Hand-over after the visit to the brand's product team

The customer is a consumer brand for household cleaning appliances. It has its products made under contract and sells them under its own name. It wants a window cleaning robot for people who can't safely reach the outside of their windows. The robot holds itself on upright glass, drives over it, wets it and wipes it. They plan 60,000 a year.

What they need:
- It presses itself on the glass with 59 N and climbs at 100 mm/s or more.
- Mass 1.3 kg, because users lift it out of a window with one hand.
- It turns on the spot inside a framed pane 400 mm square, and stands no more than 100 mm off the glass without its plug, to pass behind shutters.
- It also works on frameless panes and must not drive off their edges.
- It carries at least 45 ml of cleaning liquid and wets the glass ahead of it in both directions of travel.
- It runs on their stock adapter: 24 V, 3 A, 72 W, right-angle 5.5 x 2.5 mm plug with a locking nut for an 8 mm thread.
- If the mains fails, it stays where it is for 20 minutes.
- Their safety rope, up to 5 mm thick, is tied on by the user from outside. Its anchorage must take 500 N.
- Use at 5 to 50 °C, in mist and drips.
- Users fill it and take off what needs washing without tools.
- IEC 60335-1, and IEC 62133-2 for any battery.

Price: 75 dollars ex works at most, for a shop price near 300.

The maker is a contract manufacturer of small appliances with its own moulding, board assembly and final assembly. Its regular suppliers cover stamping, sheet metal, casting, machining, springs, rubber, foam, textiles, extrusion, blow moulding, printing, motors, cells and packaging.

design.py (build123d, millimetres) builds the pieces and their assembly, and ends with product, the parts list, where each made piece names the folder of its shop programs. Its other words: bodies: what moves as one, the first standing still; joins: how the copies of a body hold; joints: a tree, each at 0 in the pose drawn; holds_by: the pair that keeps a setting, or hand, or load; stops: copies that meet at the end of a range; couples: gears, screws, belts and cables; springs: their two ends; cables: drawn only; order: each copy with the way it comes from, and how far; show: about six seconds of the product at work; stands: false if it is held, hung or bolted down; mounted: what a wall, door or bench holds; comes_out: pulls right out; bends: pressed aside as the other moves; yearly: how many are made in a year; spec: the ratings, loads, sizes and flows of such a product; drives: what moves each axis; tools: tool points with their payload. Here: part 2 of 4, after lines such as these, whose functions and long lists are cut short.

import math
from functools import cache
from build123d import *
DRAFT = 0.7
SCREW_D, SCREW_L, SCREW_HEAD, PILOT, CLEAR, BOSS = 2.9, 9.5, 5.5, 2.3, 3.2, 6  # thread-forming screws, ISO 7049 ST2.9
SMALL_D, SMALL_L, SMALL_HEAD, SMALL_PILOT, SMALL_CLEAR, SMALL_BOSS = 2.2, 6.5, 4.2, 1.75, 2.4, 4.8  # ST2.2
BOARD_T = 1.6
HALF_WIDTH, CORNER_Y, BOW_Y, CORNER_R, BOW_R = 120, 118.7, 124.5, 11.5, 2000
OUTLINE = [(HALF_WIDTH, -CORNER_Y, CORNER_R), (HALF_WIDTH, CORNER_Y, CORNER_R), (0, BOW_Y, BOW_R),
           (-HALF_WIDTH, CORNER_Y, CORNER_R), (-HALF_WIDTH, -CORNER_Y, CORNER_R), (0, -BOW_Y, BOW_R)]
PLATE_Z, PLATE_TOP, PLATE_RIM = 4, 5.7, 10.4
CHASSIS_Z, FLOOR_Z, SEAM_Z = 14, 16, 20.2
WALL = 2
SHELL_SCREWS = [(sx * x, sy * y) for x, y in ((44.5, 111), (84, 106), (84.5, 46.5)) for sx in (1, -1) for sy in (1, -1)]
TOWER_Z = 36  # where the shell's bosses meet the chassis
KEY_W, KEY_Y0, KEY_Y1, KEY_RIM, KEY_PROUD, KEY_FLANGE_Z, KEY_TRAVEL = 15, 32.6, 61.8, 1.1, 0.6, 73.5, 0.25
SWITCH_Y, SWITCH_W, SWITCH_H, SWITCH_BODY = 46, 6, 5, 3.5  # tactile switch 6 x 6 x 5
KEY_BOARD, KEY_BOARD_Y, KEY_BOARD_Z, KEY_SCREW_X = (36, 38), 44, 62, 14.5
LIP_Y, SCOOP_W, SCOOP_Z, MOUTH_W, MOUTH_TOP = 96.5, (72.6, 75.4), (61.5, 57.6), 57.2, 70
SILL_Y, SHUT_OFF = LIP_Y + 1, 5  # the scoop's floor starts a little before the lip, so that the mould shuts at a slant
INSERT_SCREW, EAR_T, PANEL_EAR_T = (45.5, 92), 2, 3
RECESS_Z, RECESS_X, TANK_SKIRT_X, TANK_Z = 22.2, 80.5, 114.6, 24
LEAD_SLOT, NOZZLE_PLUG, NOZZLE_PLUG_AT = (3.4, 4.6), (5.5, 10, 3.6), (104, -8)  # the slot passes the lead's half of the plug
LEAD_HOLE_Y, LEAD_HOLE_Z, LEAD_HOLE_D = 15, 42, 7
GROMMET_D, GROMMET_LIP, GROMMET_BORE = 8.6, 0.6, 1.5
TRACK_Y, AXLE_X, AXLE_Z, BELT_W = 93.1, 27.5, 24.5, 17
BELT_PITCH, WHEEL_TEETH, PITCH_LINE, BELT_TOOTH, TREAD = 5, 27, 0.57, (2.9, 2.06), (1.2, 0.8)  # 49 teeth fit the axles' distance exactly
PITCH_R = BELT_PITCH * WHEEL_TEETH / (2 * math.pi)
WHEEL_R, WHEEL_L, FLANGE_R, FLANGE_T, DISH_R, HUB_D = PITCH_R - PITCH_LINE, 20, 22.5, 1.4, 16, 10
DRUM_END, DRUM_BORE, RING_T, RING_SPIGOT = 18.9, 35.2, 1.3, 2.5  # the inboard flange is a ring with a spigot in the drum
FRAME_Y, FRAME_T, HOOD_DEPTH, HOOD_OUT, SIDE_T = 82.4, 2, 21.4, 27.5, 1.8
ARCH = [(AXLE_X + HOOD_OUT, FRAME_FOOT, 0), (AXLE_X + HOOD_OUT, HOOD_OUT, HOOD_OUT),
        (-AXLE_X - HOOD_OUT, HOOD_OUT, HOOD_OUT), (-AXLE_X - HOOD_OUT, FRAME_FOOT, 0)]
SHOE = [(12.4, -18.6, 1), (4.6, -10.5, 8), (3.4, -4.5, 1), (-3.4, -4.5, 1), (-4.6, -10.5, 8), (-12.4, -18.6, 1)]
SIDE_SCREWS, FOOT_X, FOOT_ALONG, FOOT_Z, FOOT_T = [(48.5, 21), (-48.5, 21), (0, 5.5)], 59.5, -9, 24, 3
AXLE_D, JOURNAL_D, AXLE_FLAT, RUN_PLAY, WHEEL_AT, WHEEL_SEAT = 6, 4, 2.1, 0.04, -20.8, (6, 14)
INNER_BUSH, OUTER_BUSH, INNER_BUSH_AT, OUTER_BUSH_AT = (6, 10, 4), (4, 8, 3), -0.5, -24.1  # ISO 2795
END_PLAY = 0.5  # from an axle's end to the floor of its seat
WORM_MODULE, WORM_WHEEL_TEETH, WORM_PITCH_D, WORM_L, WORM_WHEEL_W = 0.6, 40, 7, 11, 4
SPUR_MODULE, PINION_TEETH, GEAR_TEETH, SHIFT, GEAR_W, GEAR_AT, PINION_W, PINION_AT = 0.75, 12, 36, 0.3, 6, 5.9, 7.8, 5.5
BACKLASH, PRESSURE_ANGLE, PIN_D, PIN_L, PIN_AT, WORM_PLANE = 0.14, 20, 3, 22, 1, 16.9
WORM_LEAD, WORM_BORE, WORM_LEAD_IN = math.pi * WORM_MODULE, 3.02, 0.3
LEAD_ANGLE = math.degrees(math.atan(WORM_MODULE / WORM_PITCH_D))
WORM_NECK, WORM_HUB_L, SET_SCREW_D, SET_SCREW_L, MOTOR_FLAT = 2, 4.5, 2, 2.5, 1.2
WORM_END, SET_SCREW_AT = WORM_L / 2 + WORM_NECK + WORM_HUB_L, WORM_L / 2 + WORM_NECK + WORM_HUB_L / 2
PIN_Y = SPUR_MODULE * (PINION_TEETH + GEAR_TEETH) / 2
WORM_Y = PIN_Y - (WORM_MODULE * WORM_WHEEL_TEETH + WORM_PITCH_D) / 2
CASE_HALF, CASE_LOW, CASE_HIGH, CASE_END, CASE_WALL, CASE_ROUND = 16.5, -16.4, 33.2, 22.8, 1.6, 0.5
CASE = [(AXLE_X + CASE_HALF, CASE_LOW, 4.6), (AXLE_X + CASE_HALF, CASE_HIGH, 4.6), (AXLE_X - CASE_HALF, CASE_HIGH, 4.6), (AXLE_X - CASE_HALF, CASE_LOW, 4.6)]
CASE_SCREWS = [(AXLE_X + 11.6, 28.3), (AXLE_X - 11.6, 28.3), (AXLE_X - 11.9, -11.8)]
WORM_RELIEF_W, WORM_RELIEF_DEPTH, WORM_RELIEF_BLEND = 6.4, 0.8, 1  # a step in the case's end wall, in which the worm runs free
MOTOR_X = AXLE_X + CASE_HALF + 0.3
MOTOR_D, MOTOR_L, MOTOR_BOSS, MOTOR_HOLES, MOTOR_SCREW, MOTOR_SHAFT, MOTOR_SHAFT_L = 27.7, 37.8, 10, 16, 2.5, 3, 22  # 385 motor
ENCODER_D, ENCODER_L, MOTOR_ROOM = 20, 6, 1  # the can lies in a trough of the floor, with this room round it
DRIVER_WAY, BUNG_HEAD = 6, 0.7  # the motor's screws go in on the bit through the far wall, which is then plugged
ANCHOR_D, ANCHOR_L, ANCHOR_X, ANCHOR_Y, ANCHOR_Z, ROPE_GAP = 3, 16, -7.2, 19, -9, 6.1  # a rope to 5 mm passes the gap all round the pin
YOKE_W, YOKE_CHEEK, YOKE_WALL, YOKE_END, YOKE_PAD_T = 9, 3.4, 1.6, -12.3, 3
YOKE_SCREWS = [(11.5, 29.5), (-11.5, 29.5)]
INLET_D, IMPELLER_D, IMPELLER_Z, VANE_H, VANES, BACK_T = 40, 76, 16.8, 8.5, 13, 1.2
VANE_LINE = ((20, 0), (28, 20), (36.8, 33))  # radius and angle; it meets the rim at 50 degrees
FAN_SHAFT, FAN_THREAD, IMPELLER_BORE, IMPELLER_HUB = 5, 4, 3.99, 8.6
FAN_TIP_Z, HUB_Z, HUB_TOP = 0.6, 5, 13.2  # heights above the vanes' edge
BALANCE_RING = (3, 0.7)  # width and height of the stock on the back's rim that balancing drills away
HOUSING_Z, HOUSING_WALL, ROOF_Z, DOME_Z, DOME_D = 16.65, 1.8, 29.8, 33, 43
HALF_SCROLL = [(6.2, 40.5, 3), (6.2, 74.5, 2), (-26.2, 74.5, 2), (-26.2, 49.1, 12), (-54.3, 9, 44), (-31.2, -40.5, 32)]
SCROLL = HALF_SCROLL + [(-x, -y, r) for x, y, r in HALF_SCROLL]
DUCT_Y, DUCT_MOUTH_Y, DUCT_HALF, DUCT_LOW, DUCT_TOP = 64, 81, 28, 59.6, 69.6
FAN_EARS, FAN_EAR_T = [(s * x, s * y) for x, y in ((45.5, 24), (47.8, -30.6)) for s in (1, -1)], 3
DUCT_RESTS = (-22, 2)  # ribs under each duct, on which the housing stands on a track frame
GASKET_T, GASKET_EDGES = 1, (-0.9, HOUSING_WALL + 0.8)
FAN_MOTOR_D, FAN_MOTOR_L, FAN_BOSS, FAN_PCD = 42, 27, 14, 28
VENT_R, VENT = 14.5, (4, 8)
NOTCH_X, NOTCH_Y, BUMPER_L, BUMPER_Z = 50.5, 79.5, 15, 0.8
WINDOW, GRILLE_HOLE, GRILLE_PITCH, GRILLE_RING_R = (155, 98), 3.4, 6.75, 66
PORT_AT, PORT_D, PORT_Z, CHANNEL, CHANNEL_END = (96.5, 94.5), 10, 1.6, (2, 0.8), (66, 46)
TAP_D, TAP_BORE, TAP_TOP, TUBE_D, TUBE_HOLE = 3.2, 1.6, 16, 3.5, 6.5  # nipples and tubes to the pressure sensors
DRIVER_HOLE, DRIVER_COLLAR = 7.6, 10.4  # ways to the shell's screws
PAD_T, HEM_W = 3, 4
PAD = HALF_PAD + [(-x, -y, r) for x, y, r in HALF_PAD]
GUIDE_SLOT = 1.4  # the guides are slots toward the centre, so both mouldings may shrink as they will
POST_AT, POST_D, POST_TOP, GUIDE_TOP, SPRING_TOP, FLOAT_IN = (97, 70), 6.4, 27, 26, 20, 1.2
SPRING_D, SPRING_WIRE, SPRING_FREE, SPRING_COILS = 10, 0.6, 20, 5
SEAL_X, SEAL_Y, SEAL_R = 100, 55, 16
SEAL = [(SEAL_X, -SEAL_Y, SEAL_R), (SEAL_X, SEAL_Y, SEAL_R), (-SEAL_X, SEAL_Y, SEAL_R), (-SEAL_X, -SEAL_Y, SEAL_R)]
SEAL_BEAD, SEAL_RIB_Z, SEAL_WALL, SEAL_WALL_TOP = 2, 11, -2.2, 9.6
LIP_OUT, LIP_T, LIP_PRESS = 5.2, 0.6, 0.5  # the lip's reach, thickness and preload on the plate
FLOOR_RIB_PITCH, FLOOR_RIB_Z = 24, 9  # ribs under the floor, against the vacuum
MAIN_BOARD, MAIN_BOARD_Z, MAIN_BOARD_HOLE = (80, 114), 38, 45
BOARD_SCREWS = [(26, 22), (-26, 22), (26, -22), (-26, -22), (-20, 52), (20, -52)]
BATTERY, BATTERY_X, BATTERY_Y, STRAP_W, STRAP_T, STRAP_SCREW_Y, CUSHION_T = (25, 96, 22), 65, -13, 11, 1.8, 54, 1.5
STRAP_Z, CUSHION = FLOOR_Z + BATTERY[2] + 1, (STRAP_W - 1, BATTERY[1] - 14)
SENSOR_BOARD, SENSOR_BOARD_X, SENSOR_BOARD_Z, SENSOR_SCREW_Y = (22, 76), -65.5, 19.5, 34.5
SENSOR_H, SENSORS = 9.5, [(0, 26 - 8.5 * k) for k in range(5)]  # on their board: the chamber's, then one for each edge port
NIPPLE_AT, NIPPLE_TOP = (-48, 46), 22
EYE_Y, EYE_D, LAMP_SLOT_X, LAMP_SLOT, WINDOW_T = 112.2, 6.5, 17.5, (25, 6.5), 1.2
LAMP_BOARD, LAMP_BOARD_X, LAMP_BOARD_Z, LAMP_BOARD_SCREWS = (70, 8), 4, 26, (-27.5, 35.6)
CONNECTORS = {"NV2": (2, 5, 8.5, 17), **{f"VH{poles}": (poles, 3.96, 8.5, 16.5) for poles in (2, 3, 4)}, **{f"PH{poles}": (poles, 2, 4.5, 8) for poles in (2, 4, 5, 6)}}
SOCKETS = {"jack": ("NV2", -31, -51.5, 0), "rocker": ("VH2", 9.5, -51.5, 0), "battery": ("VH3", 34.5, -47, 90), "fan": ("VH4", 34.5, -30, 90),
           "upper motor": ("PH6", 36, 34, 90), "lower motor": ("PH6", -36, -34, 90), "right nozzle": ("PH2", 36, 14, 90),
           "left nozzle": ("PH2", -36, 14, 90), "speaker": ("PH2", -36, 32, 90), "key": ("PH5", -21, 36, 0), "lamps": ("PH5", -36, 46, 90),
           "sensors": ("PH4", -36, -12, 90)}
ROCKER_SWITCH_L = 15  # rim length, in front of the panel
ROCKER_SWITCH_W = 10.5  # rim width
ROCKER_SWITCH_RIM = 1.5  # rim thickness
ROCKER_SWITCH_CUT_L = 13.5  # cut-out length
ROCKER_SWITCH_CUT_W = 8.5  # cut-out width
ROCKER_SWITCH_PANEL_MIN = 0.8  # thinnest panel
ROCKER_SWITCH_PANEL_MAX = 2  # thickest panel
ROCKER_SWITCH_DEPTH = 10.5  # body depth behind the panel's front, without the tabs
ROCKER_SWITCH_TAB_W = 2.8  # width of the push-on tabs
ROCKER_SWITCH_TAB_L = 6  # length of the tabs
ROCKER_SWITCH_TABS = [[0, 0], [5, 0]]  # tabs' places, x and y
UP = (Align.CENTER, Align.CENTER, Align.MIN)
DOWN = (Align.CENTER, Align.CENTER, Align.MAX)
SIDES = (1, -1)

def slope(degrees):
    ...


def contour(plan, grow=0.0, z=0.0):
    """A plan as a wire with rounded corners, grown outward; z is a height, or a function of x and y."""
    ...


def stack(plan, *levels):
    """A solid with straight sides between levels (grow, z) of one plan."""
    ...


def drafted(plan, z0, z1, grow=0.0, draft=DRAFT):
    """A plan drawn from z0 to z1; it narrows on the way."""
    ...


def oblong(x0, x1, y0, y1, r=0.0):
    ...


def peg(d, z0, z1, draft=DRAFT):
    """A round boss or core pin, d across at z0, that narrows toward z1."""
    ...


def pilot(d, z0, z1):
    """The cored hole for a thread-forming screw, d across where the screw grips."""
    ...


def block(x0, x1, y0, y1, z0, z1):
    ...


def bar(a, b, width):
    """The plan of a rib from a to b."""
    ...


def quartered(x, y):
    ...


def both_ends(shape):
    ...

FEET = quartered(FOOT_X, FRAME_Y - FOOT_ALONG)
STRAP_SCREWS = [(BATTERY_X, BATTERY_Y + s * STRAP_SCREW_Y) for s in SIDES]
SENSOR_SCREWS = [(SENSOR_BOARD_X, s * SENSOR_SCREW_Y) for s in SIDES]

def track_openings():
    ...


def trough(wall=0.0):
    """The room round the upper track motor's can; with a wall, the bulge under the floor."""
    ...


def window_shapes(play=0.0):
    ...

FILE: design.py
@cache
def make_chassis():
    """All but the rim."""
    battery_side = BATTERY[0] / 2 + 0.2
    with BuildPart() as chassis:
        add(stack(OUTLINE, (-1.1, CHASSIS_Z), (-0.08, CHASSIS_Z + 1), (0, SEAM_Z)))
        add(drafted(OUTLINE, SEAM_Z, FLOOR_Z, -WALL - 0.6), mode=Mode.SUBTRACT)
        lip = drafted(OUTLINE, FLOOR_Z, SEAM_Z + 2, -WALL - 0.2) - drafted(OUTLINE, SEAM_Z + 2, FLOOR_Z, -WALL - 1.4)
        add(lip - drafted(oblong(-130, 130, -62, 62), 25, 15))  # locates the shell
        add(track_openings(), mode=Mode.SUBTRACT)
        # under the floor: the seal's groove, ribs against the vacuum, blind bosses for the fan, troughs for the track motors
        add(drafted(SEAL, CHASSIS_Z, SEAL_RIB_Z, SEAL_BEAD / 2 + 1.25) - drafted(SEAL, CHASSIS_Z, SEAL_RIB_Z, SEAL_BEAD / 2, 0))
        add(drafted(SEAL, CHASSIS_Z, SEAL_RIB_Z, -SEAL_BEAD / 2, 0) - drafted(SEAL, SEAL_RIB_Z, CHASSIS_Z, -SEAL_BEAD / 2 - 1.2))
        for short, foot in ((1.6, SEAL_RIB_Z), (5, FLOOR_RIB_Z)):  # shallow where they cross the plate's wall
            x, y, clear = SEAL_X - short, SEAL_Y - short, INLET_D / 2 + 2
            ribs = [((clear, 0), (x, 0)), ((0, clear), (0, y)), ((-x, FLOOR_RIB_PITCH), (x, FLOOR_RIB_PITCH)), ((FLOOR_RIB_PITCH, -y), (FLOOR_RIB_PITCH, y))]
            add([rib for a, b in ribs for rib in both_ends(drafted(bar(a, b, 1.3), CHASSIS_Z, foot))])
        add(both_ends(trough(1.7)))
        add(both_ends(trough()), mode=Mode.SUBTRACT)
        with Locations(*SENSOR_SCREWS):
            add([peg(SMALL_BOSS, CHASSIS_Z, CHASSIS_Z - 1.4), peg(SMALL_BOSS, SENSOR_BOARD_Z, FLOOR_Z, -0.5)])
            add(pilot(SMALL_PILOT, SENSOR_BOARD_Z, CHASSIS_Z), mode=Mode.SUBTRACT)
        with Locations(*FAN_EARS):
            add([peg(BOSS, CHASSIS_Z, 8.2), peg(BOSS, FLOOR_Z, HOUSING_Z)])
            add(pilot(PILOT, HOUSING_Z, 9.4), mode=Mode.SUBTRACT)
        add([peg(INLET_D, CHASSIS_Z, FLOOR_Z, -1), peg(INLET_D + 2.6, CHASSIS_Z, CHASSIS_Z + 1.4, 45)], mode=Mode.SUBTRACT)
        # on the floor
        with Locations(*SHELL_SCREWS):  # four stand in the chamber: the screw's head and the shell's blind boss shut them
            add(peg(10.4, FLOOR_Z, TOWER_Z))
            add([peg(6.9, CHASSIS_Z, TOWER_Z - EAR_T), peg(CLEAR, TOWER_Z - EAR_T, TOWER_Z, 0)], mode=Mode.SUBTRACT)
        with Locations(*quartered(*POST_AT)):  # spring cups and guides for the pad plate
            add([peg(SPRING_D + 5, FLOOR_Z, SPRING_TOP + 2), peg(POST_D + 4.8, SPRING_TOP + 2, GUIDE_TOP)])
            add(peg(SPRING_D + 1.4, CHASSIS_Z, SPRING_TOP), mode=Mode.SUBTRACT)
        with BuildSketch(Plane.XY.offset(SPRING_TOP)):
            for x, y in quartered(*POST_AT):
                with Locations((x, y)):
                    SlotCenterToCenter(GUIDE_SLOT, POST_D + 0.3, rotation=math.degrees(math.atan2(y, x)))
        extrude(amount=GUIDE_TOP - SPRING_TOP, mode=Mode.SUBTRACT)
        with Locations(*quartered(*PORT_AT)):
            add(peg(TUBE_HOLE, CHASSIS_Z, FLOOR_Z, -2), mode=Mode.SUBTRACT)
        for places, top, d, hole in ((FEET, FOOT_Z, BOSS, PILOT), ([(x, EYE_Y) for x in LAMP_BOARD_SCREWS], LAMP_BOARD_Z, SMALL_BOSS, SMALL_PILOT)):
            with Locations(*places):
                add(peg(d, top, FLOOR_Z, -0.5))
                add(pilot(hole, top, FLOOR_Z - 0.4), mode=Mode.SUBTRACT)
        with Locations(*STRAP_SCREWS):  # cored from both ends; the web between keeps the chamber tight
            add(peg(BOSS, STRAP_Z, FLOOR_Z, -0.5))
            add([pilot(PILOT, STRAP_Z, STRAP_Z - SCREW_L), peg(3.6, CHASSIS_Z, STRAP_Z - SCREW_L - 1.6)], mode=Mode.SUBTRACT)
        for s in SIDES:  # battery pocket
            add(drafted(bar((BATTERY_X, BATTERY_Y + s * (BATTERY[1] / 2 + 0.2)), (BATTERY_X, BATTERY_Y + s * (STRAP_SCREW_Y - 2)), 1.5), FLOOR_Z, 28))
            add(drafted(bar((BATTERY_X + s * (battery_side + 0.7), -24), (BATTERY_X + s * (battery_side + 0.7), 18), 1.4), FLOOR_Z, SEAM_Z - 0.4))
        with Locations(NIPPLE_AT):  # tap for the chamber's sensor
            add(peg(TAP_D, NIPPLE_TOP, FLOOR_Z, -2))
            add(peg(TAP_BORE, CHASSIS_Z, NIPPLE_TOP), mode=Mode.SUBTRACT)
        for x, y in FEET:  # ribs from the tracks' bosses toward the rim, against the rope's pull
            add(drafted(bar((x, y + math.copysign(2, y)), (x, math.copysign(CORNER_Y - 3.5, y)), 1.4), FLOOR_Z, FOOT_Z - 2))
        extrude(Pos(0, EYE_Y, CHASSIS_Z) * window_shapes(0.1), amount=FLOOR_Z - CHASSIS_Z, mode=Mode.SUBTRACT)
    return chassis.part


@cache
def make_lamp_window():
    with BuildPart() as window:
        with BuildSketch():
            with Locations(((LAMP_SLOT_X + LAMP_SLOT[0] / 2 - EYE_D / 2) / 2, 0)):
                RectangleRounded(LAMP_SLOT_X + LAMP_SLOT[0] / 2 + EYE_D / 2 + 3, EYE_D + 1.9, 1)  # flange
        extrude(amount=WINDOW_T)
        extrude(window_shapes(), amount=CHASSIS_Z - FLOOR_Z)
    return window.part


def grille_holes():
    """Six more holes in each ring; the rings beyond the round rib show only beside it."""
    rings = [(k * GRILLE_PITCH, 6 * k) for k in range(1, 10)] + [(GRILLE_RING_R + 4.6, 64), (GRILLE_RING_R + 11, 70)]
    holes = [(r * math.sin(2 * math.pi * k / n), r * math.cos(2 * math.pi * k / n)) for r, n in rings for k in range(n)]
    return [(0, 0)] + [(x, y) for x, y in holes if abs(y) < 42 and abs(x) < 79]


@cache
def make_pad_plate():
    notch = oblong(-NOTCH_X, NOTCH_X, NOTCH_Y, 140, 4)
    with BuildPart() as plate:
        add(drafted(OUTLINE, PLATE_Z, PLATE_RIM))
        add(drafted(OUTLINE, PLATE_RIM, PLATE_TOP, -2.1).cut(*both_ends(drafted(oblong(-NOTCH_X - 2, NOTCH_X + 2, NOTCH_Y + 5, 140), PLATE_Z, 12))), mode=Mode.SUBTRACT)
        add(both_ends(drafted(notch, PLATE_Z, 12, 0, -DRAFT)), mode=Mode.SUBTRACT)
        bumpers = drafted(OUTLINE, PLATE_Z, BUMPER_Z) - drafted(OUTLINE, BUMPER_Z, PLATE_Z, -2.3)
        add(bumpers.cut(drafted(oblong(-130, 130, -104, 104), PLATE_Z, 0, 0, -12), drafted(oblong(BUMPER_L - HALF_WIDTH, HALF_WIDTH - BUMPER_L, -130, 130), PLATE_Z, 0, 0, -12)))
        clear = SEAL_X + LIP_OUT + 4
        ribs = [((clear, y), (HALF_WIDTH - 1.2, y)) for y in range(-90, 91, 36)] + [((clear, -58), (clear, 58))]
        add([rib for a, b in ribs for rib in both_ends(drafted(bar(a, b, 1.3), PLATE_TOP, PLATE_RIM - 0.4))])
        add(stack(SEAL, (SEAL_WALL, PLATE_TOP), (SEAL_WALL, SEAL_WALL_TOP - 0.5), (SEAL_WALL - 0.7, SEAL_WALL_TOP)) - drafted(SEAL, SEAL_WALL_TOP, PLATE_TOP, SEAL_WALL - 1.3))  # rib behind the seal's lip
        with Locations(*quartered(*POST_AT)):  # guide posts; the step is the inward stop
            add([peg(POST_D + 1.8, PLATE_TOP, SPRING_TOP - FLOAT_IN), peg(POST_D, PLATE_TOP, POST_TOP, 0), peg(SPRING_D + 2.6, PLATE_TOP, PLATE_TOP + 1.5)])
            add([peg(4.6, PLATE_Z, 16), pilot(PILOT, POST_TOP, 17.4)], mode=Mode.SUBTRACT)
            add(peg(SPRING_D + 0.4, PLATE_TOP, PLATE_TOP + 1.5, 0) - peg(POST_D + 1.8, PLATE_TOP, SPRING_TOP - FLOAT_IN), mode=Mode.SUBTRACT)
        with BuildSketch(Plane.XY.offset(PLATE_Z)):  # round rib and four short ribs at the edges of the vacuum zone
            Circle(GRILLE_RING_R + 0.8)
            Circle(GRILLE_RING_R - 0.8, mode=Mode.SUBTRACT)
            with Locations(*[(s * (GRILLE_RING_R + 5), 0) for s in SIDES]):
                Rectangle(11, 1)
            with Locations(*[(0, s * (WINDOW[1] / 2 - 3)) for s in SIDES]):
                Rectangle(1, 5)
            Rectangle(WINDOW[0] - 1, WINDOW[1] - 1, mode=Mode.INTERSECT)
        extrude(amount=-0.8)
        with Locations(*SHELL_SCREWS[4:8]):  # outside the seal, a collar shuts each driver's hole against the pad's back
            add(peg(DRIVER_COLLAR, PLATE_Z, PAD_T, 2))
        with BuildSketch():
            with Locations(*grille_holes()):
                Circle(GRILLE_HOLE / 2)
            with Locations(*SHELL_SCREWS[4:]):
                Circle(DRIVER_HOLE / 2)
        extrude(amount=PLATE_TOP, mode=Mode.SUBTRACT)
        for port, end in zip(quartered(*PORT_AT), quartered(*CHANNEL_END)):  # a narrow channel evacuates each port; past an edge its vacuum is lost
            with Locations(port):
                add([peg(PORT_D, PLATE_Z, PORT_Z, 2), peg(TAP_D, TAP_TOP, PLATE_TOP, -1)])
                add(peg(TAP_BORE, TAP_TOP, PLATE_Z, -0.5), mode=Mode.SUBTRACT)
            start = Vector(port) + (Vector(port) - Vector(end)).normalized() * (PORT_D / 2 - 1.4)
            add(drafted(bar(start, end, CHANNEL[0]), 0, PLATE_Z + CHANNEL[1], 0.05), mode=Mode.SUBTRACT)
    return plate.part


@cache
def make_chamber_seal():
    """Its bead sits in the chassis. The thin lip lies outward on the plate's back, where the air outside presses it down; it bends as the plate floats."""
    bead, root, tip, wide = SEAL_BEAD / 2 + 0.18, SEAL_RIB_Z - 0.8, PLATE_TOP - LIP_PRESS, LIP_T * math.sqrt(2)
    with BuildPart() as seal:
        add(stack(SEAL, (bead, CHASSIS_Z), (bead, SEAL_RIB_Z - 0.2), (wide - 0.2, root), (LIP_OUT + wide - 0.3, tip + 0.3), (LIP_OUT + wide - 0.3, tip)))
        add(stack(SEAL, (-bead, CHASSIS_Z), (-bead, SEAL_RIB_Z - 0.2), (-0.2, root), (LIP_OUT, tip)), mode=Mode.SUBTRACT)
    return seal.part


def pad_layer(inset, thickness, screws=()):
    with BuildPart() as layer:
        with BuildSketch():
            add(Face(contour(PAD, -inset)))
            RectangleRounded(*WINDOW, 6, mode=Mode.SUBTRACT)
            with Locations(*quartered(*PORT_AT)):
                Circle(PORT_D / 2 + 0.3, mode=Mode.SUBTRACT)
            for at in screws:
                with Locations(at):
                    Circle(DRIVER_COLLAR / 2 + 0.3, mode=Mode.SUBTRACT)
        extrude(amount=thickness)
    return layer.part


@cache
def make_pad():
    return pad_layer(0, PAD_T)


@cache
def make_pad_binding():
    with BuildPart() as binding:
        with BuildSketch():
            add(Face(contour(PAD)))
            add(Face(contour(PAD, -HEM_W)), mode=Mode.SUBTRACT)
        extrude(amount=PLATE_Z - PAD_T)
    return binding.part


@cache
def make_hook_and_loop():
    return pad_layer(HEM_W + 0.5, PLATE_Z - PAD_T, SHELL_SCREWS[4:])


@cache
def make_plate_spring():
    with BuildPart() as spring:
        Cylinder(SPRING_D / 2, SPRING_TOP - PLATE_TOP, align=UP)
        Cylinder(SPRING_D / 2 - SPRING_WIRE, SPRING_TOP - PLATE_TOP, align=UP, mode=Mode.SUBTRACT)
    return spring.part


@cache
def make_battery_strap():
    with BuildPart() as strap:
        with BuildSketch():
            SlotCenterToCenter(2 * STRAP_SCREW_Y, STRAP_W, rotation=90)
            with GridLocations(0, 2 * STRAP_SCREW_Y, 1, 2):
                Circle(CLEAR / 2, mode=Mode.SUBTRACT)
        extrude(amount=STRAP_T)
        with BuildSketch(Plane.XY.offset(STRAP_T)):
            with GridLocations(STRAP_W - 5, 0, 2, 1):
                Rectangle(1.3, 2 * STRAP_SCREW_Y - 10)
        extrude(amount=1.2)
    return strap.part


@cache
def make_battery_cushion():
    with BuildPart() as cushion:
        with BuildSketch():
            RectangleRounded(*CUSHION, 2)
        extrude(amount=CUSHION_T)
    return cushion.part


# ---------------------------------------------------------------- fan
def duct_mouth():
    """The way from a chimney to its exhaust insert."""
    plan = oblong(HOUSING_WALL - DUCT_HALF + 0.7, DUCT_HALF - HOUSING_WALL - 0.2, DUCT_LOW + HOUSING_WALL, DUCT_TOP - HOUSING_WALL, 1)
    return Plane.XZ * drafted(plan, -DUCT_MOUTH_Y, -DUCT_Y - 3.3)


@cache
def make_fan_housing():
    half, neck, end = DUCT_HALF, HALF_SCROLL[0][0] + HOUSING_WALL, HALF_SCROLL[1][1] + HOUSING_WALL
    lean = (DUCT_TOP - HOUSING_Z) * slope(DRAFT)
    chimney = Solid.make_loft([contour(oblong(k - half - 0.7, neck + 0.3 + k, DUCT_Y + k, end + k, 3), 0, z) for k, z in ((0, HOUSING_Z), (lean, DUCT_TOP))], ruled=True)
    with BuildPart() as housing:
        add(drafted(SCROLL, HOUSING_Z, ROOF_Z, HOUSING_WALL) & block(-70, 70, -DUCT_Y - 4, DUCT_Y + 4, 0, 90))
        add([peg(DOME_D, ROOF_Z, DOME_Z), *both_ends(chimney)])
        add(both_ends(drafted(oblong(0.8 - half, half, DUCT_Y + 1.5, DUCT_MOUTH_Y, 1.5), DUCT_LOW, DUCT_TOP)))
        add(both_ends(drafted(oblong(1 - half, half - 0.7, DUCT_MOUTH_Y - 1, SILL_Y - 0.6, 1.5), DUCT_LOW, DUCT_LOW + HOUSING_WALL)))  # floor under the insert's lip
        add(both_ends(drafted(oblong(0.2 - MOUTH_W / 2, MOUTH_W / 2 - 0.2, DUCT_MOUTH_Y + 0.2, SILL_Y - 0.4, 0.5), DUCT_LOW, DUCT_LOW + HOUSING_WALL)))  # it fills the room between the insert's cheeks
        for x in DUCT_RESTS:  # the housing carries the floor's pull to the track frames
            add(both_ends(drafted(bar((x, end - 0.6), (x, FRAME_Y + 2), 1.6), DUCT_LOW, AXLE_Z + HOOD_OUT)))
        for at in FAN_EARS:
            root = Vector(at) - Vector(at).normalized() * 5.6
            add([peg(BOSS + 1.2, HOUSING_Z, HOUSING_Z + FAN_EAR_T).moved(Pos(*at)), drafted(bar(root, at, BOSS), HOUSING_Z, HOUSING_Z + FAN_EAR_T)])
            add(peg(CLEAR, HOUSING_Z, HOUSING_Z + FAN_EAR_T, 0).moved(Pos(*at)), mode=Mode.SUBTRACT)
        with Locations(*BOARD_SCREWS):
            add(peg(BOSS, MAIN_BOARD_Z, ROOF_Z, -DRAFT))
            add(pilot(PILOT, MAIN_BOARD_Z, ROOF_Z - 0.4), mode=Mode.SUBTRACT)
        add([drafted(SCROLL, HOUSING_Z, ROOF_Z - HOUSING_WALL), peg(DOME_D - 2 * HOUSING_WALL, ROOF_Z - 3, DOME_Z - 2)], mode=Mode.SUBTRACT)
        flue = oblong(2.2 - half, neck - 2.2, DUCT_Y + 2, end - 2.2, 1.6)
        add([*both_ends(drafted(flue, ROOF_Z - 3, DUCT_TOP - HOUSING_WALL - 0.3, 0, 0.55)), *both_ends(duct_mouth())], mode=Mode.SUBTRACT)
        with BuildSketch(Plane.XY.offset(DOME_Z)):
            Circle(FAN_BOSS / 2 + 0.05)
            with PolarLocations(FAN_PCD / 2, 3):
                Circle(1.7)
            with PolarLocations(VENT_R, 3, 60):  # under the motor's cooling slots
                SlotOverall(VENT[1] + 0.6, VENT[0] + 0.6, rotation=90)
        extrude(amount=-2, mode=Mode.SUBTRACT)
    return housing.part


@cache
def make_fan_gasket():
    with BuildPart() as gasket:
        with BuildSketch():
            add(Face(contour(SCROLL, GASKET_EDGES[1])))
            add(Face(contour(SCROLL, GASKET_EDGES[0])), mode=Mode.SUBTRACT)
        extrude(amount=GASKET_T)
    return gasket.part


def impeller_back():
    """Radius and height of the corners of the impeller's back, from the hub's end out to the rim."""
    hub, rim, back, (wide, high) = IMPELLER_HUB / 2, IMPELLER_D / 2, VANE_H + BACK_T, BALANCE_RING
    return [(hub, HUB_TOP), (hub + 0.15, back + 1), (hub + 1.15, back), (rim - wide - high, back), (rim - wide, back + high), (rim, back + high)]


@cache
def make_impeller():
    """Backward-curved vanes; it turns clockwise, seen from the motor. Rim, ring, hub and bore are turned in one chucking, and the bore is a light press on the shaft."""
    line = [(r * math.cos(math.radians(a)), r * math.sin(math.radians(a))) for r, a in VANE_LINE]
    with BuildPart() as vane:
        for z, thick in ((0, 1), (VANE_H, 1.7)):
            with BuildSketch(Plane.XY.offset(z)):
                SlotArc(Edge.make_three_point_arc(*line), thick)
        loft(ruled=True)
    with BuildPart() as impeller:
        with BuildSketch(Plane.XZ):
            Polygon((0, HUB_Z), (IMPELLER_HUB / 2, HUB_Z), (IMPELLER_HUB / 2 + 0.2, VANE_H), (IMPELLER_D / 2, VANE_H), *reversed(impeller_back()), (0, HUB_TOP), align=None)
        revolve(axis=Axis.Z)
        with PolarLocations(0, VANES):
            add(vane.part)
        fillet([e for e in impeller.edges().filter_by_position(Axis.Z, VANE_H - 0.01, VANE_H + 0.01) if e.length < IMPELLER_D], 0.3)
        add([peg(IMPELLER_BORE, 0, HUB_TOP, 0), peg(IMPELLER_BORE + 0.4, HUB_TOP, HUB_TOP - 1, 45)], mode=Mode.SUBTRACT)
    return impeller.part


# ---------------------------------------------------------------- tracks
def belt_stations():
    """The place and heading of each of the belt's teeth, on the pitch line."""
    run, wrap, out = 2 * AXLE_X, math.pi * PITCH_R, []
    for k in range(round(2 * (run + wrap) / BELT_PITCH)):
        half, s = divmod(k * BELT_PITCH + AXLE_X, run + wrap)
        turn = math.degrees(max(s - run, 0) / PITCH_R)
        out.append(Rot(0, 0, 180 * half) * Pos(min(s, run) - AXLE_X, 0) * Rot(0, 0, turn) * Pos(0, -PITCH_R))
    return out


@cache
def make_track_belt():
    """An endless timing belt with its cords on the pitch line and a grooved tread on its back."""
    with BuildPart() as belt:
        with BuildSketch():
            SlotCenterToCenter(2 * AXLE_X, 2 * AXLE_Z)
            SlotCenterToCenter(2 * AXLE_X, 2 * WHEEL_R, mode=Mode.SUBTRACT)
            with Locations(*[at * Pos(0, PITCH_LINE + BELT_TOOTH[1] - 2) for at in belt_stations()]):
                SlotOverall(4, BELT_TOOTH[0], rotation=90)
            with Locations(*[at * Pos(0, PITCH_R - AXLE_Z) for at in belt_stations()]):
                Rectangle(TREAD[0], 2 * TREAD[1], mode=Mode.SUBTRACT)
        extrude(amount=BELT_W)
    return belt.part


def flatted_bore(grow=0.0):
    """A tight seat for the axle and its two flats."""
    with BuildSketch() as bore:
        Circle((AXLE_D - RUN_PLAY) / 2 - 0.03 + grow)
        Rectangle(2 * AXLE_D, 2 * (AXLE_FLAT - 0.03 + grow), mode=Mode.INTERSECT)
    return bore.sketch

@cache
def make_track_wheel():
    web = (4, 5.6)
    with BuildPart() as wheel:
        add(peg(2 * WHEEL_R, FLANGE_T, DRUM_END, 0.5))
        with PolarLocations(WHEEL_R - 0.62, WHEEL_TEETH, 90):
            add(peg(BELT_TOOTH[0] + 0.25, FLANGE_T, WHEEL_L, -0.5), mode=Mode.SUBTRACT)
        add(peg(2 * FLANGE_R, FLANGE_T, 0, 2))
        add([peg(2 * DISH_R, 0, web[0], 3), peg(DRUM_BORE, DRUM_END, web[1], 1)], mode=Mode.SUBTRACT)
        add(peg(DRUM_BORE + 0.6, DRUM_END, DRUM_END - 1, 45), mode=Mode.SUBTRACT)
        add([peg(HUB_D, web[0], 0), peg(HUB_D, web[1], WHEEL_L)])
        with PolarLocations(0, 6, 90):
            add(drafted(oblong(HUB_D / 2 - 1, DISH_R + 0.5, -0.7, 0.7), web[0], 1))
            add(drafted(oblong(HUB_D / 2 - 1, DRUM_BORE / 2 + 0.3, -0.6, 0.6), web[1], DRUM_END - RING_SPIGOT - 2))
        extrude(flatted_bore(), amount=WHEEL_L, mode=Mode.SUBTRACT)
        add([peg(AXLE_D + 0.5, WHEEL_SEAT[0], 0, -1), peg(AXLE_D + 0.5, WHEEL_SEAT[1], WHEEL_L, -1.5)], mode=Mode.SUBTRACT)  # the hub's ends clear the axle
        loft([Pos(0, 0, WHEEL_SEAT[1] - 1) * flatted_bore(), Pos(0, 0, WHEEL_SEAT[1]) * flatted_bore(0.25)], ruled=True, mode=Mode.SUBTRACT)  # lead-in
    return wheel.part


@cache
def make_wheel_flange():
    """The inboard flange; it is welded on when the belt lies on the wheel. Its face toward the belt is on z = 0."""
    spigot = DRUM_BORE / 2 - 0.03
    with BuildPart() as ring:
        with BuildSketch(Plane.XZ):
            Polygon((spigot - 1.2, RING_T), (spigot - 1.1, -RING_SPIGOT), (spigot - 0.4, -RING_SPIGOT), (spigot - 0.04, 0.4 - RING_SPIGOT), (spigot, 0), (WHEEL_R, 0),
                    (FLANGE_R, 0.25), (FLANGE_R, RING_T), align=None)
        revolve(axis=Axis.Z)
    return ring.part


def axle_flats(driven):
    """From and to along the axle, of the flats under the wheel and those under the gear."""
    return [(WHEEL_AT, WHEEL_AT + WHEEL_SEAT[1])] + [(GEAR_AT, GEAR_AT + GEAR_W)] * driven


def axle_profile(driven):
    """Radius and height of the axle's corners, from the outer journal inboard."""
    journal, seat, end = (JOURNAL_D - RUN_PLAY) / 2, (AXLE_D - RUN_PLAY) / 2, GEAR_AT + GEAR_W if driven else INNER_BUSH_AT + INNER_BUSH[2] - END_PLAY
    start = OUTER_BUSH_AT + END_PLAY
    return [(journal - 0.4, start), (journal, start + 0.4), (journal, WHEEL_AT), (seat - 0.4, WHEEL_AT), (seat, WHEEL_AT + 0.4), (seat, end - 0.4), (seat - 0.4, end)]


def axle(driven):
    profile = axle_profile(driven)
    with BuildPart() as shaft:
        with BuildSketch(Plane.XZ):
            Polygon((0, profile[0][1]), *profile, (0, profile[-1][1]), align=None)
        revolve(axis=Axis.Z)
        add([flat for span in axle_flats(driven) for flat in both_ends(block(-AXLE_D, AXLE_D, AXLE_FLAT, AXLE_D, *span))], mode=Mode.SUBTRACT)
    return shaft.part


@cache
def make_drive_axle():
    return axle(True)


@cache
def make_idler_axle():
    return axle(False)


def involute(module, teeth, shift=0.0, turn=0.0):
    """A spur gear's outline, with its half of the backlash."""
    alpha, pitch = math.radians(PRESSURE_ANGLE), module * teeth / 2
    base, root, tip = pitch * math.cos(alpha), pitch - module * (1.25 - shift), pitch + module * (1 + shift)
    roll = lambda r: math.tan(a := math.acos(min(base / r, 1))) - a
    half = lambda r: (math.pi / 2 + 2 * shift * math.tan(alpha)) / teeth - BACKLASH / 4 / pitch + roll(pitch) - roll(r)
    start, edges = max(base, root + 0.05), []
    for k in range(teeth):
        at = lambda r, s, k=k: Vector(r, 0).rotate(Axis.Z, turn + 360 * k / teeth + s * math.degrees(half(r)))
        for s in SIDES:
            edges += [Edge.make_line(at(root, s), at(start, s)), Edge.make_three_point_arc(at(start, s), at((start + tip) / 2, s), at(tip, s))]
        edges += [Edge.make_line(at(tip, -1), at(tip, 1)), Edge.make_line(at(root, 1), at(root, -1, k + 1))]
    return Face(Wire(edges))


@cache
def make_output_gear():
    rim = SPUR_MODULE * GEAR_TEETH / 2 - 3
    with BuildPart() as gear:
        extrude(involute(SPUR_MODULE, GEAR_TEETH, -SHIFT), amount=GEAR_W, dir=(0, 0, 1))
        for face, web in ((0, GEAR_W / 2 - 1.1), (GEAR_W, GEAR_W / 2 + 1.1)):
            add(peg(2 * rim, face, web, 2) - peg(HUB_D + 1, web, face, 2), mode=Mode.SUBTRACT)
        extrude(flatted_bore(), amount=GEAR_W, mode=Mode.SUBTRACT)
        add(peg(AXLE_D + 0.7, 0, 1.4, 45), mode=Mode.SUBTRACT)
    return gear.part


@cache
def make_worm_wheel():
    """Worm wheel and pinion in one. The wheel's teeth lean at the worm's lead angle of 4.9 degrees, at which it locks."""
    low, rim = WORM_PLANE - WORM_WHEEL_W / 2 - PINION_AT, WORM_MODULE * WORM_WHEEL_TEETH / 2 - 2.2
    top, twist = low + WORM_WHEEL_W, math.degrees(WORM_WHEEL_W * slope(LEAD_ANGLE) / (WORM_MODULE * WORM_WHEEL_TEETH / 2))
    with BuildPart() as wheel:
        extrude(involute(SPUR_MODULE, PINION_TEETH, SHIFT, 180 / PINION_TEETH), amount=PINION_W, dir=(0, 0, 1))
        add(peg(SPUR_MODULE * (PINION_TEETH + 3.2), low, PINION_W, 1))
        loft([Pos(0, 0, z) * involute(WORM_MODULE, WORM_WHEEL_TEETH, 0, s * twist / 2) for z, s in ((low, -1), (top, 1))], ruled=True)
        add(peg(2 * rim, top, low + 1.6, 2), mode=Mode.SUBTRACT)
        add(peg(6.6, low + 1.6, top + 0.5, 1))
        bore = PIN_D + 0.1
        add([peg(bore, 3, top - 3, 0), peg(bore, 3, 0, -0.6), peg(bore, top - 3, top + 0.5, -0.6)], mode=Mode.SUBTRACT)
    return wheel.part


WORM_TIP_R, WORM_ROOT_R = WORM_PITCH_D / 2 + WORM_MODULE, WORM_PITCH_D / 2 - 1.25 * WORM_MODULE
WORM_GAP = WORM_LEAD / 2 + BACKLASH / 4 - 2.5 * WORM_MODULE * slope(PRESSURE_ANGLE)  # the groove's width at its root
WORM_NECK_D, SET_SCREW = 5.3, Pos(0, 0, SET_SCREW_AT) * Rot(-90, 0, 0)


@cache
def make_worm():
    mouth = WORM_GAP / 2 + (WORM_TIP_R + 0.2 - WORM_ROOT_R) * slope(PRESSURE_ANGLE)
    with BuildPart() as groove:
        with BuildSketch(Plane.XZ):
            Polygon((WORM_ROOT_R, -WORM_GAP / 2), (WORM_TIP_R + 0.2, -mouth), (WORM_TIP_R + 0.2, mouth), (WORM_ROOT_R, WORM_GAP / 2), align=None)
        sweep(path=Edge.make_helix(WORM_LEAD, WORM_LEAD, WORM_PITCH_D / 2), is_frenet=True)
    with BuildPart() as worm:  # single start, right hand
        Cylinder(WORM_TIP_R, WORM_L, rotation=(0, 0, 45))
        for k in range(-4, 4):
            add(groove.part.moved(Pos(0, 0, k * WORM_LEAD)), mode=Mode.SUBTRACT)
        add([peg(WORM_NECK_D, WORM_L / 2, WORM_END, 0), peg(2 * WORM_TIP_R, WORM_END - WORM_HUB_L, WORM_END, 0)])
        Cylinder(WORM_BORE / 2, 2 * WORM_END, mode=Mode.SUBTRACT)
        add(peg(WORM_BORE + 2 * WORM_LEAD_IN, -WORM_L / 2, 1 - WORM_L / 2, 45), mode=Mode.SUBTRACT)
        with Locations(SET_SCREW):
            Cylinder(SET_SCREW_D / 2, WORM_TIP_R, align=UP, mode=Mode.SUBTRACT)
    return worm.part


@cache
def make_track_frame():
    """Wall, hood over the belt and the shoe behind its lower run."""
    foot, shoe_end = FOOT_Z - AXLE_Z, FRAME_Y - TRACK_Y - BELT_W / 2
    with BuildPart() as frame:
        add([drafted(plan, 0, FRAME_T) for plan in (ARCH, CASE, SHOE)])
        add(drafted(ARCH, 0, -HOOD_DEPTH) - drafted([(x, y - 6 * (not r), r) for x, y, r in ARCH], 0, -HOOD_DEPTH, -2, -DRAFT))
        add(drafted(SHOE, 0, shoe_end))
        add(drafted(SHOE, FRAME_T, shoe_end + 1.6, -1.6), mode=Mode.SUBTRACT)
        for x, y in YOKE_SCREWS:  # webs under the bosses for the rope's yoke
            add([drafted(bar((x, HOOD_OUT - 1), (x, y), 3), 0, end) for end in (-HOOD_DEPTH, FRAME_T)])
        with Locations(*SIDE_SCREWS, *YOKE_SCREWS):
            add([peg(BOSS + 0.5, 0, -HOOD_DEPTH), peg(BOSS + 0.5, 0, FRAME_T)])
            add(pilot(PILOT, -HOOD_DEPTH, 0), mode=Mode.SUBTRACT)
        for s in SIDES:  # feet
            plan = oblong(*sorted((s * (AXLE_X + HOOD_OUT - 1.2), s * (FOOT_X + 4))), foot - 0.1, foot + FOOT_T + 0.3)
            add([drafted(plan, 0, FOOT_ALONG - 4.5), drafted(plan, 0, FRAME_T)])
        add(foot_holes(), mode=Mode.SUBTRACT)
        add(drafted(CASE, FRAME_T, FRAME_T + 1.5, -CASE_WALL - 0.1, 3) - drafted(CASE, FRAME_T, FRAME_T + 1.5, -CASE_WALL - 1.3, -1))  # pilot for the gear case
        with Locations(*CASE_SCREWS):
            add(peg(SMALL_BOSS - 0.3, CASE_END - CASE_WALL, FRAME_T, -0.5))
            add(pilot(SMALL_PILOT, CASE_END - CASE_WALL, FRAME_T + 2), mode=Mode.SUBTRACT)
        with GridLocations(2 * AXLE_X, 0, 2, 1):  # each bush lies between its seat's floor and the wheel
            add(peg(INNER_BUSH[1] + 4, FRAME_T, PINION_AT - 0.3))
            add([peg(INNER_BUSH[1] - 0.06, 0, INNER_BUSH_AT + INNER_BUSH[2], 0), peg(INNER_BUSH[1] + 0.8, 0, 1, 45)], mode=Mode.SUBTRACT)
        add(peg(AXLE_D + 1, 0, PINION_AT, 0).moved(Pos(AXLE_X, 0)), mode=Mode.SUBTRACT)
        with Locations((AXLE_X, PIN_Y)):
            add(peg(PIN_D + 3.6, FRAME_T, PINION_AT - 0.3))
            add(peg(PIN_D - 0.03, PINION_AT, PIN_AT, 0), mode=Mode.SUBTRACT)
    return frame.part


def foot_holes():
    """Hole and spot face of each foot."""
    top = FOOT_Z - AXLE_Z + FOOT_T
    return [Pos(s * FOOT_X, 0, FOOT_ALONG) * Rot(-90, 0, 0) * (peg(CLEAR, top - FOOT_T - 1, top, 0) + peg(BOSS + 0.8, top, top + 1, 0)) for s in SIDES]


@cache
def make_side_plate():
    hood_end = -HOOD_DEPTH * slope(DRAFT)
    with BuildPart() as plate:
        with BuildSketch():
            add(Face(contour(ARCH)))
            with Locations(*SIDE_SCREWS):
                Circle(BOSS / 2 + 0.4)
                Circle(CLEAR / 2, mode=Mode.SUBTRACT)
        extrude(amount=-SIDE_T)
        pilot_lip = drafted(ARCH, 0, 1.4, -2.1 - hood_end, 3) - drafted(ARCH, 0, 1.4, -3.3 - hood_end, -1)
        add(pilot_lip & block(-60, 60, -4, 40, 0, 2))
        with GridLocations(2 * AXLE_X, 0, 2, 1):
            add(peg(OUTER_BUSH[1] + 4, -SIDE_T, OUTER_BUSH_AT + HOOD_DEPTH - 1.3))
            add([peg(OUTER_BUSH[1] - 0.06, 0, OUTER_BUSH_AT + HOOD_DEPTH, 0), peg(OUTER_BUSH[1] + 0.6, 0, -1, 45)], mode=Mode.SUBTRACT)
    return plate.part


def anchor_hole(length=ANCHOR_L + 3):
    """The seat of the rope's pin: through one cheek, and blind in the other."""
    return Solid.make_cylinder((ANCHOR_D - 0.03) / 2, length, Plane((ANCHOR_X, ANCHOR_Y, ANCHOR_Z), z_dir=(1, 0, 0)))


def rope_way():
    """A half round about the pin, open toward the slot: it turns the rope's end back out."""
    r, mouth = ANCHOR_D / 2 + ROPE_GAP, YOKE_END - 1
    with BuildPart() as way:
        with BuildSketch(Plane.YZ):
            with BuildLine():
                ThreePointArc((ANCHOR_Y - r, ANCHOR_Z), (ANCHOR_Y, ANCHOR_Z + r), (ANCHOR_Y + r, ANCHOR_Z))
                Polyline((ANCHOR_Y + r, ANCHOR_Z), (ANCHOR_Y + r + 0.2, mouth), (ANCHOR_Y - r - 0.2, mouth), (ANCHOR_Y - r, ANCHOR_Z))
            make_face()
        extrude(amount=YOKE_W, both=True)
        add(drafted(oblong(-YOKE_W / 2, YOKE_W / 2, 0, 40), mouth, 0), mode=Mode.INTERSECT)
    return way.part


@cache
def make_anchor_plate():
    """The lower track's side plate with the yoke for the safety rope; three screws round the yoke take its pull into the frame."""
    half, high = YOKE_W / 2 + YOKE_CHEEK, ANCHOR_D / 2 + ROPE_GAP + YOKE_WALL
    (x, top), low, edge = YOKE_SCREWS[0], SIDE_SCREWS[2][1], BOSS / 2 + 0.4
    with BuildPart() as plate:
        add(make_side_plate())
        add(drafted([(edge + 3, low - edge, edge), (x + edge + 1, top + edge, edge), (-x - edge - 1, top + edge, edge), (-edge - 3, low - edge, edge)], 0, -YOKE_PAD_T))
        add(drafted(oblong(-half - 0.2, half + 0.2, ANCHOR_Y - high, ANCHOR_Y + high, 1.5), -SIDE_T, YOKE_END))
        add(drafted(oblong(-20, 20, ANCHOR_Y + 3.5, ANCHOR_Y + 20), YOKE_END, YOKE_END + 1, 0, 82), mode=Mode.SUBTRACT)  # clears the shell's wall
        add([rope_way(), anchor_hole()], mode=Mode.SUBTRACT)
        with Locations(SIDE_SCREWS[2], *YOKE_SCREWS):
            add(peg(CLEAR, 0, -YOKE_PAD_T, 0), mode=Mode.SUBTRACT)
    return plate.part


WORM_AXIS = Location(Plane((AXLE_X, WORM_Y, WORM_PLANE), x_dir=(0, 1, 0), z_dir=(1, 0, 0)))  # z toward the motor
MOTOR_FACE = WORM_AXIS * Pos(0, 0, MOTOR_X - AXLE_X)


def case_holes(side):
    """The pilot and screw holes in the gear case's motor wall (1), or the driver's ways in the far wall (-1)."""
    holes = [(s * MOTOR_HOLES / 2, MOTOR_SCREW + 0.3 if side > 0 else DRIVER_WAY) for s in SIDES] + [(0, MOTOR_BOSS + 0.06)] * (side > 0)
    return [WORM_AXIS * Pos(x, 0) * peg(d, side * (CASE_HALF - 3), side * (CASE_HALF + 1), 0) for x, d in holes]


def worm_relief(wall=0.0):
    """The worm's room in the gear case's end wall, up to the motor's pilot hole; with a wall, what stands over it."""
    plan = oblong(AXLE_X - WORM_L / 2 - 1.5, AXLE_X + CASE_HALF - 2, WORM_Y - WORM_RELIEF_W / 2, WORM_Y + WORM_RELIEF_W / 2, 2)
    mouth = CASE_END - CASE_WALL + wall
    with BuildPart() as relief:
        add(drafted(plan, mouth, mouth + WORM_RELIEF_DEPTH, wall / 2, 45))
        fillet(relief.edges().group_by(Axis.Z)[-1], WORM_RELIEF_BLEND)
    return relief.part


@cache
def make_gear_case():
    inner_end, wheel_end = CASE_END - CASE_WALL, WORM_PLANE + WORM_WHEEL_W / 2 + 0.8
    with BuildPart() as case:
        add(drafted(CASE, FRAME_T, CASE_END))
        add(drafted(oblong(MOTOR_X - 1.4, MOTOR_X, WORM_Y - 12.5, WORM_Y + 12.5), FRAME_T, CASE_END, 0, 0))  # flat seat for the motor
        add(drafted(CASE, FRAME_T, inner_end, -CASE_WALL), mode=Mode.SUBTRACT)
        fillet(case.edges().filter_by_position(Axis.Z, inner_end - 0.1, inner_end + 0.1), CASE_ROUND)
        add(worm_relief(CASE_WALL))
        end_wall = case.faces().filter_by_position(Axis.Z, CASE_END - 0.1, CASE_END + 0.1).sort_by(SortBy.AREA)[-1]
        fillet(end_wall.inner_wires().edges(), WORM_RELIEF_BLEND)
        add(worm_relief(), mode=Mode.SUBTRACT)
        rib = WORM_Y - (MOTOR_HOLES + DRIVER_WAY) / 2 - 1
        add(drafted(bar((AXLE_X, CASE_LOW + 1), (AXLE_X, rib), 1.4), inner_end, GEAR_AT + GEAR_W + END_PLAY))  # keeps the gear and its axle in place
        with Locations((AXLE_X, PIN_Y)):
            add([peg(PIN_D + 3.4, inner_end, wheel_end), peg(PIN_D + 3.4, CASE_END, PIN_AT + PIN_L + 1.2)])
            add(peg(PIN_D + 0.04, wheel_end, PIN_AT + PIN_L + 0.2, 0), mode=Mode.SUBTRACT)
            add(peg(PIN_D + 0.8, wheel_end, wheel_end + 1, 45), mode=Mode.SUBTRACT)
        with Locations(*CASE_SCREWS):
            add(peg(SMALL_CLEAR, inner_end, CASE_END, 0), mode=Mode.SUBTRACT)
        add(case_holes(1) + case_holes(-1), mode=Mode.SUBTRACT)
    return case.part


# ---------------------------------------------------------------- boards
BOARD_CORNER, BOARD_HOLE, SMALL_BOARD_HOLE = 2, 3.2, 2.4
PIN_ROW, POWER_PIN_HOLE = 0.5, 1.7  # a header's pins stand beside its middle
KEY_BOARD_HOLES = [(s * KEY_SCREW_X, SWITCH_Y - KEY_BOARD_Y) for s in SIDES]
SENSOR_BOARD_HOLES = [(0, y) for _, y in SENSOR_SCREWS]
LAMP_BOARD_HOLES = [(x - LAMP_BOARD_X, 0) for x in LAMP_BOARD_SCREWS]


def bare_board(size, holes, d, opening=0):
    with BuildPart() as board:
        with BuildSketch():
            RectangleRounded(*size, BOARD_CORNER)
            with Locations(*holes):
                Circle(d / 2, mode=Mode.SUBTRACT)
            if opening:
                Circle(opening / 2, mode=Mode.SUBTRACT)
        extrude(amount=BOARD_T)
    return board.part


@cache
def make_main_board():
    with BuildPart() as board:
        add(bare_board(MAIN_BOARD, BOARD_SCREWS, BOARD_HOLE, MAIN_BOARD_HOLE))
        for kind, x, y, turn in SOCKETS.values():
            if kind.startswith(("NV", "VH")):  # holes for the power plugs' pins
                with Locations(Pos(x, y) * Rot(0, 0, turn) * Pos(0, PIN_ROW)), GridLocations(CONNECTORS[kind][1], 0, CONNECTORS[kind][0], 1):
                    Cylinder(POWER_PIN_HOLE / 2, BOARD_T, align=UP, mode=Mode.SUBTRACT)
    return board.part


@cache
def make_key_board():
    return bare_board(KEY_BOARD, KEY_BOARD_HOLES, SMALL_BOARD_HOLE)


@cache
def make_sensor_board():
    return bare_board(SENSOR_BOARD, SENSOR_BOARD_HOLES, SMALL_BOARD_HOLE)


@cache
def make_lamp_board():
    return bare_board(LAMP_BOARD, LAMP_BOARD_HOLES, SMALL_BOARD_HOLE)


# ---------------------------------------------------------------- bought parts
@cache
def make_screw(d, length, head, high, point):
    """A pan head screw with a cross recess."""
    with BuildPart() as screw:
        with BuildSketch(Plane.XZ):
            with BuildLine():
                Polyline((head * 0.3, high), (0, high), (0, -length), (d * (0.1 if point > 1 else 0.38), -length), (d / 2, point - length), (d / 2, 0), (head / 2, 0), (head / 2, high * 0.5))
                RadiusArc((head / 2, high * 0.5), (head * 0.3, high), -high * 0.7)
            make_face()
        revolve(axis=Axis.Z)
        with Locations((0, 0, high)):
            Box(head * 0.52, head * 0.13, high * 1.1, mode=Mode.SUBTRACT)
            Box(head * 0.13, head * 0.52, high * 1.1, mode=Mode.SUBTRACT)
    return screw.part


@cache
def make_sems_screw():
    """M3 x 6 with a captive spring washer, which bears on z = 0."""
    with BuildPart() as screw:
        add([make_screw(3, 6, 5.6, 2.4, 0.4).moved(Pos(0, 0, 0.6)), peg(6.2, 0, 0.6, 0)])
    return screw.part


@cache
def make_sleeve(bore, outside, length, edge=0.0):
    """A bush, a washer or, without a bore, a dowel pin."""
    with BuildPart() as sleeve:
        Cylinder(outside / 2, length, align=UP)
        if bore:
            Cylinder(bore / 2, length, align=UP, mode=Mode.SUBTRACT)
        if edge:
            chamfer(sleeve.edges().filter_by(GeomType.CIRCLE), edge)
    return sleeve.part


@cache
def make_track_motor():
    """Its face is on z = 0, the shaft points to -z, and the encoder's cap closes the tail."""
    with BuildPart() as motor:
        Cylinder(MOTOR_D / 2, MOTOR_L, align=UP)
        fillet(motor.edges().sort_by(Axis.Z)[0], 0.8)
        add([peg(MOTOR_BOSS, 0, -1.6, 0), peg(ENCODER_D, MOTOR_L, MOTOR_L + ENCODER_L, 0)])
        add([peg(18.6, 5, MOTOR_L - 5, 0), peg(MOTOR_SHAFT + 0.04, -2, MOTOR_L + 3, 0)], mode=Mode.SUBTRACT)
        with GridLocations(MOTOR_HOLES, 0, 2, 1):
            Cylinder(MOTOR_SCREW / 2, 4, align=UP, mode=Mode.SUBTRACT)
    return motor.part


@cache
def make_track_rotor():
    with BuildPart() as rotor:
        add([peg(MOTOR_SHAFT, -MOTOR_SHAFT_L, MOTOR_L + 2.5, 0), peg(18, 5.2, MOTOR_L - 5.2, 0)])
        chamfer(rotor.edges().sort_by(Axis.Z)[0], 0.3)
        with Locations((0, MOTOR_FLAT, SET_SCREW_AT + AXLE_X - MOTOR_X)):  # flat for the worm's set screw
            Box(MOTOR_SHAFT, 1, WORM_HUB_L, align=(Align.CENTER, Align.MIN, Align.CENTER), mode=Mode.SUBTRACT)
    return rotor.part


@cache
def make_fan_motor():
    with BuildPart() as motor:
        Cylinder(FAN_MOTOR_D / 2, FAN_MOTOR_L, align=UP)
        fillet(motor.edges().filter_by(GeomType.CIRCLE), 1.2)
        add(peg(FAN_BOSS, 0, -2, 0))
        add([peg(22, 6, FAN_MOTOR_L - 6, 0), peg(FAN_SHAFT + 0.04, -3, FAN_MOTOR_L - 1.5, 0)], mode=Mode.SUBTRACT)
        with PolarLocations(FAN_PCD / 2, 3):
            Cylinder(1.5, 5, align=UP, mode=Mode.SUBTRACT)
        with BuildSketch():  # cooling slots through both end shields and between the windings
            with PolarLocations(VENT_R, 3, 60):
                SlotOverall(VENT[1], VENT[0], rotation=90)
        extrude(amount=FAN_MOTOR_L, mode=Mode.SUBTRACT)
    return motor.part


FAN_TIP = IMPELLER_Z + FAN_TIP_Z - DOME_Z


@cache
def make_fan_rotor():
    with BuildPart() as rotor:
        add(peg(FAN_THREAD, FAN_TIP, 0, 0))
        add([peg(FAN_SHAFT, IMPELLER_Z + HUB_TOP - DOME_Z, FAN_MOTOR_L - 2, 0), peg(21.2, 6.2, FAN_MOTOR_L - 6.2, 0)])
        chamfer(rotor.edges().sort_by(Axis.Z)[0], 0.4)
    return rotor.part


@cache
def make_battery():
    with BuildPart() as battery:
        Box(*BATTERY, align=UP)
        fillet(battery.edges(), 2)
    return battery.part


@cache
def make_connector(kind):
    """A shrouded header with its keyed plug in it."""
    poles, pitch, width, high = CONNECTORS[kind]
    length = (poles + kind.startswith("PH")) * pitch
    with BuildPart() as connector:
        Box(length, width, high - 2.4, align=UP)
        Box(length - 1, width - 1.2, high, align=UP)
        with Locations((0, width / 2 - 0.5, 2)):
            Box(1.2, 1, high - 3, align=UP)
        with Locations((0, 0, high)), GridLocations(pitch, 0, poles, 1):
            Box(pitch - 0.7, 1.6, 1, mode=Mode.SUBTRACT)
    return connector.part


@cache
def make_nozzle_plug():
    """A wire-to-wire plug in its receptacle."""
    wide, long, high = NOZZLE_PLUG
    with BuildPart() as plug:
        with Locations((0, 1, 0)):
            Box(wide, long - 2, high, align=UP)
        with Locations((0, 0, 0.2)):
            Box(wide - 1.2, long, high - 0.4, align=UP)
    return plug.part


@cache
def make_grommet():
    """Its groove takes the 2 mm wall, whose outer face is z = 0; it is squeezed in the hole and closes on the two leads."""
    r, lip, wall = LEAD_HOLE_D / 2 + 0.2, GROMMET_D / 2, RECESS_Z - SEAM_Z
    with BuildPart() as grommet:
        with BuildSketch(Plane.XZ):
            Polygon((GROMMET_BORE, GROMMET_LIP), (GROMMET_BORE / 2, -wall / 2), (GROMMET_BORE, -wall - GROMMET_LIP), (r - 0.3, -wall - GROMMET_LIP), (lip - 0.2, -wall - 0.2),
                    (lip - 0.2, -wall), (r, -wall), (r, 0), (lip, 0), (lip, GROMMET_LIP - 0.3), (lip - 0.5, GROMMET_LIP), align=None)
        revolve(axis=Axis.Z)
    return grommet.part


@cache
def make_blanking_plug():
    """Its slit shank snaps behind the wall."""
    r, wall = DRIVER_WAY / 2, CASE_WALL + 0.15
    with BuildPart() as plug:
        with BuildSketch(Plane.XZ):
            Polygon((0, 0), (0, BUNG_HEAD), (r + 0.8, BUNG_HEAD), (r + 0.8, 0), (r, 0), (r, -wall), (r + 0.3, -wall), (r - 0.3, -wall - 1), (r - 0.7, -wall - 1), (r - 0.7, 0), align=None)
        revolve(axis=Axis.Z)
        with PolarLocations(0, 2, 45, 180):
            Box(DRIVER_WAY + 1, 1, wall + 1, align=DOWN, mode=Mode.SUBTRACT)
    return plug.part


@cache
def make_pressure_sensor():
    with BuildPart() as sensor:
        Box(7, 7, 3.5, align=UP)
        add(peg(3, 3.5, SENSOR_H))
        add(peg(1.2, SENSOR_H, 2, 0), mode=Mode.SUBTRACT)
    return sensor.part


@cache
def make_switch_body():
    with BuildPart() as body:
        Box(SWITCH_W, SWITCH_W, SWITCH_BODY, align=UP)
        with GridLocations(0, 4.5, 1, 2):
            Box(SWITCH_W + 3, 0.7, 0.3, align=UP)
        add(peg(3.7, SWITCH_BODY, SWITCH_BODY - 0.8 - KEY_TRAVEL, 0), mode=Mode.SUBTRACT)
    return body.part


@cache
def make_switch_button():
    with BuildPart() as button:
        add(peg(3.5, SWITCH_BODY - 0.8, SWITCH_H, 0))
    return button.part


def make_rocker_switch_housing():
    with BuildPart() as housing:
        with Locations((0, 0, ROCKER_SWITCH_RIM / 2)):
            Box(ROCKER_SWITCH_L, ROCKER_SWITCH_W, ROCKER_SWITCH_RIM)
        fillet(housing.edges().filter_by(Axis.Z), 1)
        chamfer(housing.faces().sort_by(Axis.Z)[-1].edges(), 0.5)
        with Locations((0, 0, -ROCKER_SWITCH_DEPTH / 2)):
            Box(ROCKER_SWITCH_CUT_L - 0.3, ROCKER_SWITCH_CUT_W - 0.3, ROCKER_SWITCH_DEPTH)
        with BuildSketch(Plane.XZ):  # snap wedges at both ends; their slopes take every panel thickness
            end = ROCKER_SWITCH_CUT_L / 2 - 0.2
            Polygon((end, -ROCKER_SWITCH_PANEL_MIN), (end + 0.75, -ROCKER_SWITCH_PANEL_MAX - 0.4), (end, -ROCKER_SWITCH_DEPTH * 0.65), align=None)
            mirror(about=Plane.YZ)
        extrude(amount=ROCKER_SWITCH_CUT_W * 0.22, both=True)
        with Locations((0, 0, -2.5 - ROCKER_SWITCH_L / 10)):  # well for the rocker
            Box(ROCKER_SWITCH_CUT_L - 2.3, ROCKER_SWITCH_CUT_W - 1.7, ROCKER_SWITCH_L, align=(Align.CENTER, Align.CENTER, Align.MIN), mode=Mode.SUBTRACT)
        with Locations(Location((0, 0, ROCKER_SWITCH_RIM / 2), (90, 0, 0))):
            Cylinder(0.65, ROCKER_SWITCH_CUT_W - 0.8, mode=Mode.SUBTRACT)  # the rocker's pivots snap in here
        with Locations(*[(x, y, -ROCKER_SWITCH_DEPTH - ROCKER_SWITCH_TAB_L / 2) for x, y in ROCKER_SWITCH_TABS]):
            Box(0.8, ROCKER_SWITCH_TAB_W, ROCKER_SWITCH_TAB_L)
        with Locations(*[Location((x, y, -ROCKER_SWITCH_DEPTH - ROCKER_SWITCH_TAB_L * 0.6), (0, 90, 0)) for x, y in ROCKER_SWITCH_TABS]):
            Cylinder(ROCKER_SWITCH_TAB_W / 7, 2, mode=Mode.SUBTRACT)
    return housing.part
